Subject: 10x eyepieces for our teaching microscopes

We build biological microscopes for schools and colleges. We need a fixed-focus widefield eyepiece, 10x with an 18 mm field, 50,000 a year. The aim is 9 euros each, ready to pack.

Magnification should be within 5% and the field within 0.2 mm. Students wear spectacles, so the eye must see the whole field from at least 17 mm beyond the eyepiece. Our 10x/0.25 objective, whose pupil lies 150 mm below the image, must light the field to its edge. Colour fringes there should stay under 5 arcmin, with no visible glare from inside. Eyepieces get swapped, so each must focus on the microscope's image plane to half a dioptre.

It goes into our ISO 10937 tube for 23.2 mm eyepieces: bore 23.220 to 23.253 mm, free for 26 mm below the rim, image 10 mm below the rim. The tube's clamp screw has a 2.5 mm tip, centred 2.5 mm below the rim, and must keep the eyepiece captive. A later version gets a 20 mm reticle disc in the image plane, held by our stock ring with an M21 x 0.5 thread. It should fit without changes.

Please stay within 32 mm across, to leave room for the nose between a pair, and 35 mm above the rim, under the dust cover. Keep it to 45 g, so that a pair does not swing the head round.

Rooms run from 5 to 40 °C, and the outside is wiped with 70% ethanol between users. Our technicians must be able to open it without tools and blow dust off the inner glass, without disturbing the lenses.

# The design

**What the brief fixes**

- 10x means a focal length of 250 / 10 = 25 mm.
- Half a dioptre is 0.5 × 25² / 1000 = 0.31 mm of focus error at the image.
- The edge beam leans outward at (9 + 3.75) / 150 = 0.085, where 3.75 mm is the pupil's radius. It is 19.7 mm across at the tube's rim and 22.2 mm at a lens 25 mm above the image.
- Nothing carries much load in use. The forces that count are those of assembly, and the different growth of metal and glass.

**Getting the eye far enough back**

The eye point lies at the back focal distance plus 25² / 150 = 4.2 mm. Paraxial sums for f = 25 mm decide the layout.

| Choice | Option | Result |
|---|---|---|
| Lenses | Huygens, two single lenses 28.1 mm apart | 6.3 + 4.2 = 10.5 mm to the eye: too short |
| | Ramsden, two single lenses 22.2 mm apart | 8.3 + 4.2 = 12.5 mm: too short |
| | Two doublets | Enough room, but a fourth element and a second cemented face work against the 9 euros |
| | **Single field lens close to one doublet** | 16.2 + 4.1 = 20.3 mm from the last face |
| Loading the glass | From the eye end, one-piece housing | A ring with 3.3 mm of thread and a 1 mm slot leaves 20.3 − 4.3 = 16.0 mm; dust must be blown off from below, through the stop |
| | **From below, barrel separate** | A 1 mm lip leaves 19.3 mm; the barrel comes off alone |
| Metal | Brass | 7.9 cm³ × 8.5 + 14.6 g of glass = 82 g: too heavy |
| | **Aluminium** | 7.9 × 2.7 + 14.6 = 36 g |

An eyecup 6 mm high would reach 36.5 mm above the rim and take 6 mm from the eye's room, so there is none.

**Cancelling the colour**

The field lens is equiconvex, radius 46 mm and 5 mm thick, with f = 45 mm. The doublet has f = 56 mm. Their principal planes nearly coincide, so f = 45 × 56 / (45 + 56) = 25 mm.

A doublet corrected only for itself would leave the field lens's colour: 0.0225 / 64.2 × 10.4 mm of ray height = 3.6 mrad, or 12 arcmin. I therefore over-correct it with dense flint. The sum of power over Abbe number is 0.0225/64.2 + 0.0437/64.2 − 0.0271/25.7, which is close to zero. Both glasses are named in the order, because a flint of the same index with a weaker spread would bring the fringe back.

**Holding glass in aluminium**

The beam sets the lens's lower size: 22.2 mm clear plus a seat gives 23.8 mm. The 32 mm limit sets the upper one, since a 30 mm stock lens with the same 2.1 mm wall would need a 34 mm body.

The body's bore is 23.83 to 23.85 mm and the lenses are 23.78 to 23.80 mm, so play is 0.03 to 0.07 mm. At 5 °C it closes by 23.8 × 16.5e-6 × 15 = 0.006 mm, and the glass stays free. The spacer, 23.75 mm across, has only the general ±0.1 mm. At its upper limit of 23.85 mm it would bind in the smallest bore, so its diameter needs a closer band, which isn't in the model yet.

The doublet's flat face lies on the lip. Spacer and field lens follow, and a threaded ring clamps them. Ring and spacer touch the glass on the same 22.5 mm circle, which lies over the lip's seat, so the clamp does not bend the lenses. Tightened to 0.15 N m with friction of 0.15, the ring presses with about 40 N.

At 40 °C the body outgrows the 9.2 mm of clamped glass by 9.2 × 16.5e-6 × 20 = 0.003 mm, which is enough to lose the preload. The metal's contact circles also widen on the curved glass, which frees about 0.004 mm more. A dot of alcohol-proof lacquer therefore locks the thread, at the slotted end, 7 mm from the glass.

**A barrel that comes off alone**

The focus lies 23.5 mm below the field lens and the image 10 mm below the rim. That leaves 13.5 mm of room under the glass, which takes both the ring and the joint below it without adding height.

A barrel screwed straight into the body would also open by hand in the tube, and the clamp screw would keep only the barrel. The part with the clamp groove is therefore a piece of its own, the neck, glued to the body for good. On π × 24.5 × 2.5 = 192 mm² of thread, epoxy at 5 MPa holds 960 N, or 12 N m, far more than a hand gives on a 28 mm body.

One M24.5 x 0.5 thread serves ring and neck. Its crests leave room for the lenses to pass. The neck's spigot ends 2.4 mm short of the ring. The neck's collar, 25.9 mm across, centres in a 26 mm counterbore. The general ±0.1 mm could let the two bind, so each has a band of 0.05 mm, which leaves 0.1 to 0.2 mm of play.

The barrel screws into the neck with an M22 x 0.5 thread and carries the field stop. Once out of the tube it comes off in 6 turns, without touching the lens clamp, and dust is blown off through the neck's 20 mm bore. At 0.4 N m it presses with about 110 N on π × 22.4 × 0.2 = 14 mm², or 8 MPa. If it were as wide as the neck, play in this thread could jam the two in the tube. It is therefore 22.8 mm across: at its upper limit, and 0.12 mm off centre, the two need (22.9 + 23.2) / 2 + 0.12 = 23.17 mm of the 23.22 mm bore.

**The edge the user sees**

The field stop is a ledge turned in the barrel, 18 mm across, with its flat side in the image plane. Its bevel faces the eye, so only one edge shows. An adjustable stop would sharpen its own edge but not the microscope's image, so this one is fixed. The lengths that set the focus are held to ISO 2768-f instead.

That alone is not enough: if all limits meet, those of the lenses included, the focus is about 0.5 mm (0.8 dioptre) off. The body therefore holds the lenses 0.5 mm low, and a shim between the neck's collar and the counterbore's floor raises it to focus. Shims run from 0.1 to 1.0 mm in steps of 0.1 mm, which leaves an error of 0.05 mm; an eyepiece at the lowest limit needs none.

**Keeping the barrel dark**

Smooth bores reflect light at grazing angles. Above the stop, 31 saw-tooth grooves 0.25 mm deep, in barrel and neck, turn their slopes to the light and their shaded walls to the eye. Below it, the M21 x 0.5 thread for the reticle ring does the same work. A 20 mm disc passes its 20.5 mm core and lies on the stop's flat side.

The thread ends 1 mm below the stop, where the stock ring would halt short of a thinner disc. That last millimetre is therefore bored to 21.2 mm, wider than the thread. Behind a 0.5 mm disc a ring 2 mm long still has 1.5 mm of thread, or 3 turns. The price is centring: a disc that thin can lie 0.6 mm off the axis, against 0.25 mm in the thread's core.

**Pieces and processes**

At 50,000 a year every metal piece but the shim suits an automatic lathe working from drawn tube. Die castings would need turning for the same fits, and would anodise unevenly.

| Piece | Material | Process | What it asks of the shape |
|---|---|---|---|
| Body | Aluminium 6061-T6, matte black anodised | Turned | Seat, lens bore and thread all cut from the mouth in one chucking; 1 mm thread relief |
| Neck | Same alloy, gloss black anodised | Turned from both ends | Fit drawn at 23.17 mm, under size for the coat; held by its collar, since the wall over the lower thread's relief is only 0.5 mm |
| Barrel | Same alloy, gloss black anodised | Turned from both ends | Stop and seat 1 mm apart, so the stop keeps its height |
| Spacer | Same alloy, matte black anodised | Turned | Both seats in one chucking, so they run parallel |
| Retaining ring | Same alloy, matte black anodised | Turned, slots milled | Slots in a plain end, clear of the thread |
| Shim | Stainless steel | Etched from rolled sheet up to 0.5 mm; laser-cut and deburred above that | Flat ring; the sheet gives the thickness. At 0.55 mm wide it is too narrow to etch from thicker sheet |
| Doublet, field lens | Glass | Bought, coated | Radii within 0.3%, thicknesses within 0.05 mm |

**Order of assembly**

1. Stand the body eye end down and lower the doublet, flat face first. It must go in square.
2. Drop in the spacer, then the field lens. Each fits either way round.
3. Run in the ring to 0.15 N m, check for rattle, and lacquer it.
4. Gauge how far the focus lies below the counterbore's floor. That distance less 11.5 mm is the shim.
5. Lay in the shim, put epoxy on the neck's upper thread and screw it home. Gauge its diameter. The lens clamp can't be reached after this.
6. Once the epoxy has set, screw the barrel into the neck until it seats.

**Check against the brief**

| Target | Verdict |
|---|---|
| 10x within 5% | Met: 250 / 24.9 = 10.0 |
| Field 18 mm within 0.2 | Met: held to ±0.1 mm |
| Eye at least 17 mm away | Met: about 19 mm beyond the lip for the field's edge |
| Field lit to its edge | To be tested: the beam fills the ring's 22.2 mm bore and the spacer's 22.1 mm bore with no margin, and the spacer's ±0.1 mm can cut into it. If the edge dims, both bores must open toward their 22.5 mm seats |
| Fringe under 5 arcmin | To be tested; estimate 2.5 |
| No visible glare | To be tested |
| Focus to half a dioptre | Met: each eyepiece is gauged and shimmed to 0.05 mm, and the neck's collar, which is not gauged, can add its limit of 0.05 mm. Together that is 0.10 mm (0.16 dioptre), which leaves 0.31 − 0.10 = 0.21 mm for the gauge's own error |
| Tube fit | Met: 0.020 to 0.086 mm clearance on the neck, which guides the top 9 mm; 23 mm long with the slimmer barrel |
| Clamp screw | Met: 3 mm groove floor for the 2.5 mm tip, in a neck that is glued to the body. The barrel's joint lies inside the tube, out of reach; this costs a piece and a thread |
| Reticle and its ring | Met: 20.5 mm core, M21 x 0.5 thread, and a wider bore under the stop that lets the ring reach thin discs too, though it centres them less closely |
| 32 mm across, 35 mm high | Met: 28 and 30.5 mm, or 31 mm with the thickest shim |
| 45 g | Met: 36 g |
| 5 to 40 °C | Lenses stay free in the bore at 5 °C, though the clamp tightens by 0.006 mm; at 40 °C the preload is gone and up to 0.007 mm of end play remains. To be tested, once the clamp force at 5 °C has been worked out; if that is too much for the glass, or the loose lenses shift, the clamp needs a spring washer |
| Ethanol wipe | To be tested: the finish suits it, but there is no seal at the eye lens, so the cloth must be damp, not wet. The buyer must be asked whether users can keep to that; if not, the lens needs a seal at the lip |
| Opens without tools | To be tested: 0.3 to 0.5 N m on a smooth barrel |
| 9 euros | Not costed; served by three glass elements, one shared thread, a fixed stop and lathe work for all the metal but the shim and the ring's slots. The neck, its second thread and the gauging of each focus count against it |

**Open points**

- The 9 euros must be costed before release, with the neck, the shims and the gauging of each eyepiece.
- The spacer's diameter must get its own band before release.

design.py (build123d, millimetres) builds the pieces and their assembly, and ends with product, the parts list, where each made piece names the folder of its shop programs. Its other words: bodies: what moves as one, the first standing still; joins: how the copies of a body hold; joints: a tree, each at 0 in the pose drawn; holds_by: the pair that keeps a setting, or hand, or load; stops: copies that meet at the end of a range; order: each copy with the way it comes from, and how far; show: about six seconds of the product at work; stands: false if it is held, hung or bolted down; comes_out: pulls right out; part_of: the larger machine; yearly: how many are made in a year; spec: the ratings, loads, sizes and flows of such a product; tolerances: datums, sizes and fits that matter, by piece.

FILE: design.py
"""Widefield microscope eyepiece, 10x, 18 mm field. Each piece has its axis on Z, with the eye toward +Z."""
import math

from build123d import *


# Body
BODY_D = 28
BODY_L = 30  # stands on the shim, so its top is 30.5 above the shoulder
EYE_D = 20.5
LIP_T = 1
EYE_CHAMFER = 0.5
MOUTH_CHAMFER = 0.3
EDGE_BREAK = 0.1
MOUTH_D = 26  # counterbore for the neck's collar
COLLAR_L = 1.5
LENS_D = 23.8  # +0 -0.02
LENS_BORE = LENS_D + 0.05
LEAD_ANGLE = 20  # a cone leads the lenses from the thread relief into their bore

# One M24.5 x 0.5 thread takes the retaining ring and then the neck
THREAD_D = 24.5
PITCH = 0.5
THREAD_END = 12.5  # from the body's mouth
RELIEF_W = 2 * PITCH
BODY_RELIEF_D = THREAD_D + 0.2
LEAD_L = (BODY_RELIEF_D - LENS_BORE) / 2 / math.tan(math.radians(LEAD_ANGLE))
THREAD_CHAMFER = 0.4
NECK_RELIEF_D = THREAD_D - 2 * THREAD_CHAMFER

# Neck: glued to the body, so that the tube's clamp screw keeps both
TUBE_D = 23.2  # eyepiece tube of ISO 10937
NECK_D = TUBE_D - 0.03  # h8 once anodised
NECK_L = 9  # below the shoulder
COLLAR_D = MOUTH_D - 0.1
GROOVE_D = 22.2  # takes the tip of the tube's clamp screw
GROOVE_AT = 1  # from the shoulder
GROOVE_W = 3
RAMP_L = 0.8
SMALL_CHAMFER = 0.2
SPIGOT_L = 4

# Shim between the neck's collar and the floor of the body's counterbore
SHIM_T = 0.5  # nominal: each eyepiece gets the one that focuses it, up to 1.0 in steps of 0.1
SHIM_D = MOUTH_D - 0.2
SHIM_BORE = THREAD_D + 0.2

# Barrel: unscrewed from the neck by hand, once out of the tube
BARREL_D = 22.8  # slimmer than the neck, so that play in their thread cannot jam the two in the tube
BARREL_L = 23  # from the shoulder to the lower end
END_CHAMFER = 0.3
JOINT_D = 22  # M22 x 0.5
JOINT_L = 3
FIELD_D = 18  # the field stop gives the field number
IMAGE_DEPTH = 10  # DIN image plane below the shoulder
STOP_LAND = 0.2
STOP_BREAK = 0.05  # keeps a burr off the edge that is seen in focus

# The bores of neck and barrel are ridged against glare, and clear the beam of a 10x/0.25 objective
LOWER_THREAD_D = 21  # M21 x 0.5 below the stop, which also takes the ring of the reticle version
LOWER_RELIEF_D = LOWER_THREAD_D + 0.2  # lets that ring reach a thin disc on the stop
BARREL_BORE = 19.5  # above the stop
THROAT_D = 20  # in the neck, up to the shoulder
SPIGOT_BORE = 21
STOP_BEVEL = (BARREL_BORE - FIELD_D) / 2
VEE_PITCH = 0.4  # saw-tooth grooves above the stop: the slope faces the light, the wall faces the eye
VEE_DEPTH, VEE_ROOT, VEE_MOUTH = 0.25, 0.15, 0.35
NECK_VEES = ((SPIGOT_BORE, VEE_PITCH, 12), (THROAT_D, -12 * VEE_PITCH, 12))  # bore, lowest wall, count
BARREL_VEES = ((BARREL_BORE, STOP_LAND + STOP_BEVEL - IMAGE_DEPTH, 7),)

# Lenses: focal length 25 mm (10x), focus 23.5 mm below the field lens, eye relief 20 mm.
# They are bought ground to these sizes, radii within 0.3% and thicknesses within 0.05.
# The dense flint over-corrects the doublet, so that it cancels the field lens's colour too
CROWN = "N-BK7 (nd 1.517, Vd 64.2)"
FLINT = "N-SF11 (nd 1.785, Vd 25.7)"
FIELD_R, FIELD_T = 46, 5  # both faces alike: it goes in either way round
AIR_GAP = 0.5
CROWN_R, CEMENT_R, CROWN_T = 20, -29, 8  # a radius above 0 has its centre toward the eye
FLINT_T = 2.5
LENS_BEVEL = 0.3  # guards each outer rim, leads it in and clears the corner behind the lip

# Spacer and retaining ring; their bores pass the beam from the field's edge
SEAT_D = 22.5  # both touch the glass on this circle
SPACER_D = LENS_BORE - 0.1
SPACER_BORE = 22.1
SPACER_CHAMFER = (SEAT_D - SPACER_BORE) / 2
RING_BORE = 22.2
RING_CHAMFER = (SEAT_D - RING_BORE) / 2
RING_L = 7
NOSE_D = 23.8  # both ends of the ring lie under the thread's root
NOSE_L = 2
NOSE_CONE = (THREAD_D - NOSE_D) / 2
SLOT_W = 2
SLOT_DEPTH = 1


def sag(radius, d):
    """Height of a lens face over its vertex, on the circle of diameter d."""
    return radius - math.copysign(math.sqrt(radius**2 - d**2 / 4), radius)


# Heights above the body's mouth
LIP_Z = BODY_L - LIP_T
FLINT_Z = LIP_Z - FLINT_T
CROWN_Z = FLINT_Z - CROWN_T
FIELD_Z = CROWN_Z - AIR_GAP - FIELD_T
SPACER_Z = FIELD_Z + FIELD_T + sag(-FIELD_R, SEAT_D)
SPACER_L = CROWN_Z + sag(CROWN_R, SEAT_D) - SPACER_Z
RING_Z = FIELD_Z + sag(FIELD_R, SEAT_D) - RING_L
# Heights above the shoulder, for neck and barrel
JOINT_Z = JOINT_L - NECK_L
RELIEF_Z = COLLAR_L + RELIEF_W
SPIGOT_Z = COLLAR_L + SPIGOT_L
GROOVE_END_Z = -GROOVE_AT - GROOVE_W
LOWER_THREAD_Z = -IMAGE_DEPTH - RELIEF_W
UP = (Align.CENTER, Align.CENTER, Align.MIN)


def rim(part, d, z):
    """The round edge of diameter d at height z."""
    return [e for e in part.edges().filter_by(GeomType.CIRCLE) if abs(2 * e.radius - d) + abs(e.arc_center.Z - z) < 1e-4]


def make_body():
    with BuildPart() as body:
        Cylinder(BODY_D / 2, BODY_L, align=UP)
        for d, depth in ((EYE_D, BODY_L), (LENS_BORE, LIP_Z), (THREAD_D, THREAD_END), (MOUTH_D, COLLAR_L)):
            Cylinder(d / 2, depth, align=UP, mode=Mode.SUBTRACT)
        with Locations((0, 0, THREAD_END)):
            Cylinder(BODY_RELIEF_D / 2, RELIEF_W, align=UP, mode=Mode.SUBTRACT)
        with Locations((0, 0, THREAD_END + RELIEF_W)):
            Cone(BODY_RELIEF_D / 2, LENS_BORE / 2, LEAD_L, align=UP, mode=Mode.SUBTRACT)
        chamfer(rim(body, BODY_D, BODY_L), EYE_CHAMFER)
        chamfer(rim(body, BODY_D, 0), MOUTH_CHAMFER)
        chamfer(rim(body, EYE_D, BODY_L) + rim(body, MOUTH_D, 0) + rim(body, THREAD_D, COLLAR_L), EDGE_BREAK)
    return body.part


def make_shim():
    with BuildPart() as shim:
        Cylinder(SHIM_D / 2, SHIM_T, align=UP)
        Hole(SHIM_BORE / 2)
    return shim.part


def make_neck():
    with BuildPart() as neck:
        with Locations((0, 0, -NECK_L)):
            Cylinder(NECK_D / 2, NECK_L, align=UP)
        Cylinder(COLLAR_D / 2, COLLAR_L, align=UP)
        Cylinder(THREAD_D / 2, SPIGOT_Z, align=UP)
        Hole(THROAT_D / 2)
        Cylinder(SPIGOT_BORE / 2, SPIGOT_Z, align=UP, mode=Mode.SUBTRACT)
        with Locations((0, 0, -NECK_L)):  # thread for the barrel, and its relief
            Cylinder(JOINT_D / 2, JOINT_L, align=UP, mode=Mode.SUBTRACT)
        with Locations((0, 0, JOINT_Z)):
            Cylinder(JOINT_D / 2 + 0.1, RELIEF_W, align=UP, mode=Mode.SUBTRACT)
        with BuildSketch(Plane.XZ):  # clamp groove and thread relief
            Polygon((NECK_D / 2, -GROOVE_AT), (GROOVE_D / 2, -GROOVE_AT), (GROOVE_D / 2, GROOVE_END_Z),
                    (NECK_D / 2, GROOVE_END_Z - RAMP_L), align=None)
            Polygon((THREAD_D / 2, RELIEF_Z + THREAD_CHAMFER), (NECK_RELIEF_D / 2, RELIEF_Z),
                    (NECK_RELIEF_D / 2, COLLAR_L), (THREAD_D / 2, COLLAR_L), align=None)
        revolve(axis=Axis.Z, mode=Mode.SUBTRACT)
        with BuildSketch(Plane.XZ):  # grooves against glare
            with Locations([(bore / 2, low + k * VEE_PITCH) for bore, low, count in NECK_VEES for k in range(count)]):
                Polygon((0, 0), (VEE_DEPTH, 0), (VEE_DEPTH, VEE_ROOT), (0, VEE_MOUTH), align=None)
        revolve(axis=Axis.Z, mode=Mode.SUBTRACT)
        chamfer(rim(neck, THREAD_D, SPIGOT_Z), THREAD_CHAMFER)
        chamfer(rim(neck, NECK_D, -GROOVE_AT) + rim(neck, COLLAR_D, COLLAR_L), SMALL_CHAMFER)
        chamfer(rim(neck, SPIGOT_BORE, SPIGOT_Z) + rim(neck, NECK_D, -NECK_L), SMALL_CHAMFER)
        chamfer(rim(neck, COLLAR_D, 0) + rim(neck, JOINT_D, -NECK_L), EDGE_BREAK)
    return neck.part


def make_barrel():
    with BuildPart() as barrel:
        with Locations((0, 0, -BARREL_L)):
            Cylinder(BARREL_D / 2, BARREL_L - NECK_L, align=UP)
            Cylinder(JOINT_D / 2, BARREL_L + JOINT_Z, align=UP)
            Cylinder(BARREL_BORE / 2, BARREL_L, align=UP, mode=Mode.SUBTRACT)
            Cylinder(LOWER_THREAD_D / 2, BARREL_L + LOWER_THREAD_Z, align=UP, mode=Mode.SUBTRACT)
        with Locations((0, 0, LOWER_THREAD_Z)):
            Cylinder(LOWER_RELIEF_D / 2, RELIEF_W, align=UP, mode=Mode.SUBTRACT)
        with BuildSketch(Plane.XZ):  # thread relief
            Polygon((JOINT_D / 2, RELIEF_W + THREAD_CHAMFER - NECK_L), (JOINT_D / 2 - THREAD_CHAMFER, RELIEF_W - NECK_L),
                    (JOINT_D / 2 - THREAD_CHAMFER, -NECK_L), (JOINT_D / 2, -NECK_L), align=None)
        revolve(axis=Axis.Z, mode=Mode.SUBTRACT)
        with BuildSketch(Plane.XZ):  # field stop, flat toward the objective
            with Locations((FIELD_D / 2, -IMAGE_DEPTH)):
                Polygon((0, 0), (STOP_BEVEL, 0), (STOP_BEVEL, STOP_LAND + STOP_BEVEL), (0, STOP_LAND), align=None)
        revolve(axis=Axis.Z)
        with BuildSketch(Plane.XZ):  # grooves against glare
            with Locations([(bore / 2, low + k * VEE_PITCH) for bore, low, count in BARREL_VEES for k in range(count)]):
                Polygon((0, 0), (VEE_DEPTH, 0), (VEE_DEPTH, VEE_ROOT), (0, VEE_MOUTH), align=None)
        revolve(axis=Axis.Z, mode=Mode.SUBTRACT)
        chamfer(rim(barrel, FIELD_D, -IMAGE_DEPTH), STOP_BREAK)
        chamfer(rim(barrel, BARREL_D, -BARREL_L), END_CHAMFER)
        chamfer(rim(barrel, JOINT_D, JOINT_Z), THREAD_CHAMFER)
        chamfer(rim(barrel, BARREL_D, -NECK_L) + rim(barrel, LOWER_THREAD_D, -BARREL_L), EDGE_BREAK)
    return barrel.part


def make_spacer():
    """Both ends are alike: it goes in either way round."""
    with BuildPart() as spacer:
        Cylinder(SPACER_D / 2, SPACER_L, align=UP)
        Hole(SPACER_BORE / 2)
        chamfer(rim(spacer, SPACER_BORE, 0) + rim(spacer, SPACER_BORE, SPACER_L), SPACER_CHAMFER)
        chamfer(rim(spacer, SPACER_D, 0) + rim(spacer, SPACER_D, SPACER_L), EDGE_BREAK)
    return spacer.part


def make_retaining_ring():
    step = RING_L - NOSE_L
    with BuildPart() as ring:
        with BuildSketch(Plane.XZ):
            Polygon((RING_BORE / 2, 0), (NOSE_D / 2, 0), (NOSE_D / 2, SLOT_DEPTH), (THREAD_D / 2, SLOT_DEPTH + NOSE_CONE),
                    (THREAD_D / 2, step - NOSE_CONE), (NOSE_D / 2, step), (NOSE_D / 2, RING_L), (RING_BORE / 2, RING_L), align=None)
        revolve(axis=Axis.Z)
        chamfer(rim(ring, RING_BORE, 0) + rim(ring, RING_BORE, RING_L), RING_CHAMFER)
        chamfer(rim(ring, NOSE_D, 0) + rim(ring, NOSE_D, RING_L), EDGE_BREAK)
        Box(BODY_D, SLOT_W, SLOT_DEPTH, align=UP, mode=Mode.SUBTRACT)  # two slots for the wrench
    return ring.part


def lens(low_r, top_r, thickness, bevels):
    """A lens with its lower vertex at the origin; top_r is None for a flat face. bevels: the rims that get one, 0 low, 1 top."""
    r = LENS_D / 2
    with BuildPart() as glass:
        with BuildSketch(Plane.XZ):
            with BuildLine():
                low = TangentArc((0, 0), (r, sag(low_r, LENS_D)), tangent=(1, 0))
                if top_r:
                    top = TangentArc((0, thickness), (r, thickness + sag(top_r, LENS_D)), tangent=(1, 0))
                else:
                    top = Line((0, thickness), (r, thickness))
                Line(low @ 0, top @ 0)
                Line(low @ 1, top @ 1)
            make_face()
        revolve(axis=Axis.Z)
        rims = rim(glass, LENS_D, (low @ 1).Y) + rim(glass, LENS_D, (top @ 1).Y)
        chamfer([rims[k] for k in bevels], LENS_BEVEL)
    return glass.part


def make_field_lens():
    return lens(FIELD_R, -FIELD_R, FIELD_T, bevels=(0, 1))


def make_doublet_crown():
    """Crown and flint are bought cemented, as one unit."""
    return lens(CROWN_R, CEMENT_R, CROWN_T, bevels=(0,))


def make_doublet_flint():
    return lens(CEMENT_R, None, FLINT_T, bevels=(1,))


AXIS_Z = BODY_D / 2
LYING = Location((0, 0, AXIS_Z), (90, 0, 0))

if __name__ == "__main__":
    assembly = Compound(children=[
        LYING * make_body(),  # Body-1
        LYING * Location((0, 0, FLINT_Z)) * make_doublet_flint(),  # Doublet flint-1
        LYING * Location((0, 0, CROWN_Z)) * make_doublet_crown(),  # Doublet crown-1
        LYING * Location((0, 0, SPACER_Z)) * make_spacer(),  # Spacer-1
        LYING * Location((0, 0, FIELD_Z)) * make_field_lens(),  # Field lens-1
        LYING * Location((0, 0, RING_Z)) * make_retaining_ring(),  # Retaining ring-1
        LYING * Location((0, 0, COLLAR_L - SHIM_T)) * make_shim(),  # Shim-1
        LYING * Location((0, 0, -SHIM_T)) * make_neck(),  # Neck-1
        LYING * Location((0, 0, -SHIM_T)) * make_barrel(),  # Barrel-1
    ])


def thread(male, start, end, d=THREAD_D):
    return [{"male": male, "d": d, "pitch": PITCH, "from": [0, 0, start], "to": [0, 0, end]}]


ALLOY = "aluminium 6061-T6"
DOUBLET = f"cemented doublet lens {LENS_D} mm, f 56 mm, {CROWN} on {FLINT}, coated 400-700 nm"
SINGLET = f"singlet lens {LENS_D} mm, equiconvex, f 45 mm, {CROWN}, coated 400-700 nm"
OUT = [0, 1, 0]  # the way out of the body's mouth
UNSCREW = 360 * JOINT_L / PITCH
TUBE = f"eyepiece {TUBE_D}"
BY_BODY = {"grip": "Body-1", "at": [BODY_D / 2, -BODY_L / 2, AXIS_Z]}
# The microscope's tube leans at 45 degrees, so the eyepiece runs in by its own weight
IN_TUBE = {**BY_BODY, "hold": "microscope head", "by": ["weight", "friction of the neck in the tube"]}
BY_BARREL = {"joint": "unscrew", "grip": "Barrel-1", "at": [BARREL_D / 2, BARREL_L / 2, AXIS_Z], "hold": "Body-1",
             "by": [["Barrel-1", "Neck-1"]]}
# Bands hold after anodising
FINE = "ISO 2768-fH"  # for the field stop and the lengths that set the focus, so that the shims can cover the rest
NECK_BAND = [round(TUBE_D + limit - NECK_D, 3) for limit in (-0.033, 0)]  # 23.2 h8
COLLAR_BAND = [-0.05, 0]  # collar and counterbore keep 0.1 to 0.2 of play
MOUTH_BAND = [0, 0.05]
LENS_BORE_BAND = [-0.02, 0]

product = {
    "name": "Widefield microscope eyepiece 10x, 18 mm field",
    "yearly": 50000,
    "part_of": "biological microscope",
    "stands": False,  # the microscope's tube holds it
    "pieces": {
        # The body is bead blasted outside with its bore plugged
        "Body": {"folder": "body", "material": ALLOY, "finish": "matte black anodised", "threads": thread(False, COLLAR_L, THREAD_END)},
        "Shim": {"folder": "shim", "material": "stainless steel", "finish": "bright rolled"},
        "Neck": {"folder": "neck", "material": ALLOY, "finish": "gloss black anodised", "inside": "matte black anodised",  # dull by its ridges
                 "threads": thread(True, RELIEF_Z, SPIGOT_Z) + thread(False, -NECK_L, JOINT_Z, JOINT_D)},
        "Barrel": {"folder": "barrel", "material": ALLOY, "finish": "gloss black anodised", "inside": "matte black anodised",  # likewise
                   "threads": thread(True, RELIEF_W - NECK_L, JOINT_Z, JOINT_D) + thread(False, -BARREL_L, LOWER_THREAD_Z, LOWER_THREAD_D)},
        # Spacer and ring are etched matte in the anodising line, which reaches their bores and spares seats and thread
        "Spacer": {"folder": "spacer", "material": ALLOY, "finish": "matte black anodised"},
        "Retaining ring": {"folder": "retaining_ring", "material": ALLOY, "finish": "matte black anodised", "threads": thread(True, SLOT_DEPTH + NOSE_CONE, RING_L - NOSE_L - NOSE_CONE)},
        "Doublet flint": {"bought": DOUBLET, "material": "glass", "finish": "clear glass", "grams": 5.4},
        "Doublet crown": {"bought": DOUBLET, "material": "glass", "finish": "clear glass", "grams": 5.4},
        "Field lens": {"bought": SINGLET, "material": "glass", "finish": "clear glass", "grams": 3.8},
    },
    "tolerances": {
        "Neck": {"general": FINE, "features": [{"at": [NECK_D / 2, 0, (GROOVE_END_Z - RAMP_L - NECK_L) / 2], "size": NECK_BAND},
                                               {"at": [COLLAR_D / 2, 0, COLLAR_L / 2], "size": COLLAR_BAND}]},
        "Barrel": {"general": FINE},
        "Body": {"general": FINE, "features": [{"at": [LENS_BORE / 2, 0, FLINT_Z], "size": LENS_BORE_BAND},
                                               {"at": [MOUTH_D / 2, 0, COLLAR_L / 2], "size": MOUTH_BAND}]},
        "Spacer": {"general": FINE},
    },
    "bodies": {"housing": ["Body-1", "Neck-1"], "barrel": ["Barrel-1"]},
    # The ring is tightened to 0.15 N m and locked by a dot of alcohol-proof thread lacquer at its slotted end
    "joins": [["Retaining ring-1", "Body-1", "glue"],  # the thread carries the load
              ["Neck-1", "Body-1", "glue"]],  # epoxy, for good
    "joints": [{"name": "unscrew", "type": "screw", "on": "housing", "moves": "barrel", "at": [0, 0, AXIS_Z], "axis": OUT,
                "pitch": PITCH, "range": [0, UNSCREW], "comes_out": True, "holds_by": ["Barrel-1", "Neck-1"]}],
    "stops": [{"joint": "unscrew", "at": 0, "between": ["Barrel-1", "Neck-1"]}],
    "order": [
        {"put": ["Body-1"]},
        {"put": ["Doublet flint-1", "Doublet crown-1"], "from": OUT, "travel": 35},
        {"put": ["Spacer-1"], "from": OUT, "travel": 30},
        {"put": ["Field lens-1"], "from": OUT, "travel": 25},
        {"put": ["Retaining ring-1"], "from": OUT, "travel": 20},
        {"put": ["Shim-1"], "from": OUT, "travel": 10},
        {"put": ["Neck-1"], "from": OUT, "travel": 10},
        {"put": ["Barrel-1"], "from": OUT, "travel": 10},
    ],
    # Nothing moves in use; the barrel comes off to dust the field lens
    "show": [{"move": {"unscrew": UNSCREW}, "seconds": 3}, {"move": {"unscrew": 0}, "seconds": 3}],
    "spec": {
        "size": [BODY_D, BODY_L + SHIM_T + BARREL_L, BODY_D],
        "grams": 36,
        "mates": [["Neck-1", TUBE]],
        "wetted": [],
        "meets": ["ethanol"],
        "range_c": [5, 40],
        "acts": [
            {"act": "lift", "mate": "bench", "from": 0, "to": 50, **BY_BODY, "hold": "bench", "by": ["weight"],
             "curve": [[0, 0], [1, 0.4], [50, 0.4]], "source": "worked"},
            {"act": "slide into the tube", "mate": TUBE, "from": 0, "to": BARREL_L, **IN_TUBE,
             "curve": [[0, -0.3], [2, -0.2], [BARREL_L - 0.2, -0.1], [BARREL_L, 1.5]], "source": "worked"},
            {"act": "twist in the tube", "mate": TUBE, "from": 0, "to": 30, **IN_TUBE,
             "curve": [[0, 0], [1, 4], [3, 3], [30, 3]], "source": "worked"},
            {"act": "draw out of the tube", "mate": TUBE, "from": BARREL_L, "to": 0, **IN_TUBE,
             "curve": [[BARREL_L, 0.5], [BARREL_L - 1, 0.45], [0, 0.3]], "source": "worked"},
            {"act": "unscrew the barrel", "from": 0, "to": UNSCREW, **BY_BARREL,
             "curve": [[0, 0], [1, 300], [5, 10], [UNSCREW, 5]], "source": "estimate: 0.3 to 0.5 N m is usual"},
            {"act": "screw the barrel home", "from": UNSCREW, "to": 0, **BY_BARREL,
             "curve": [[UNSCREW, 5], [5, 10], [0, 400]], "source": "estimate: 0.3 to 0.5 N m is usual"},
        ],
    },
}
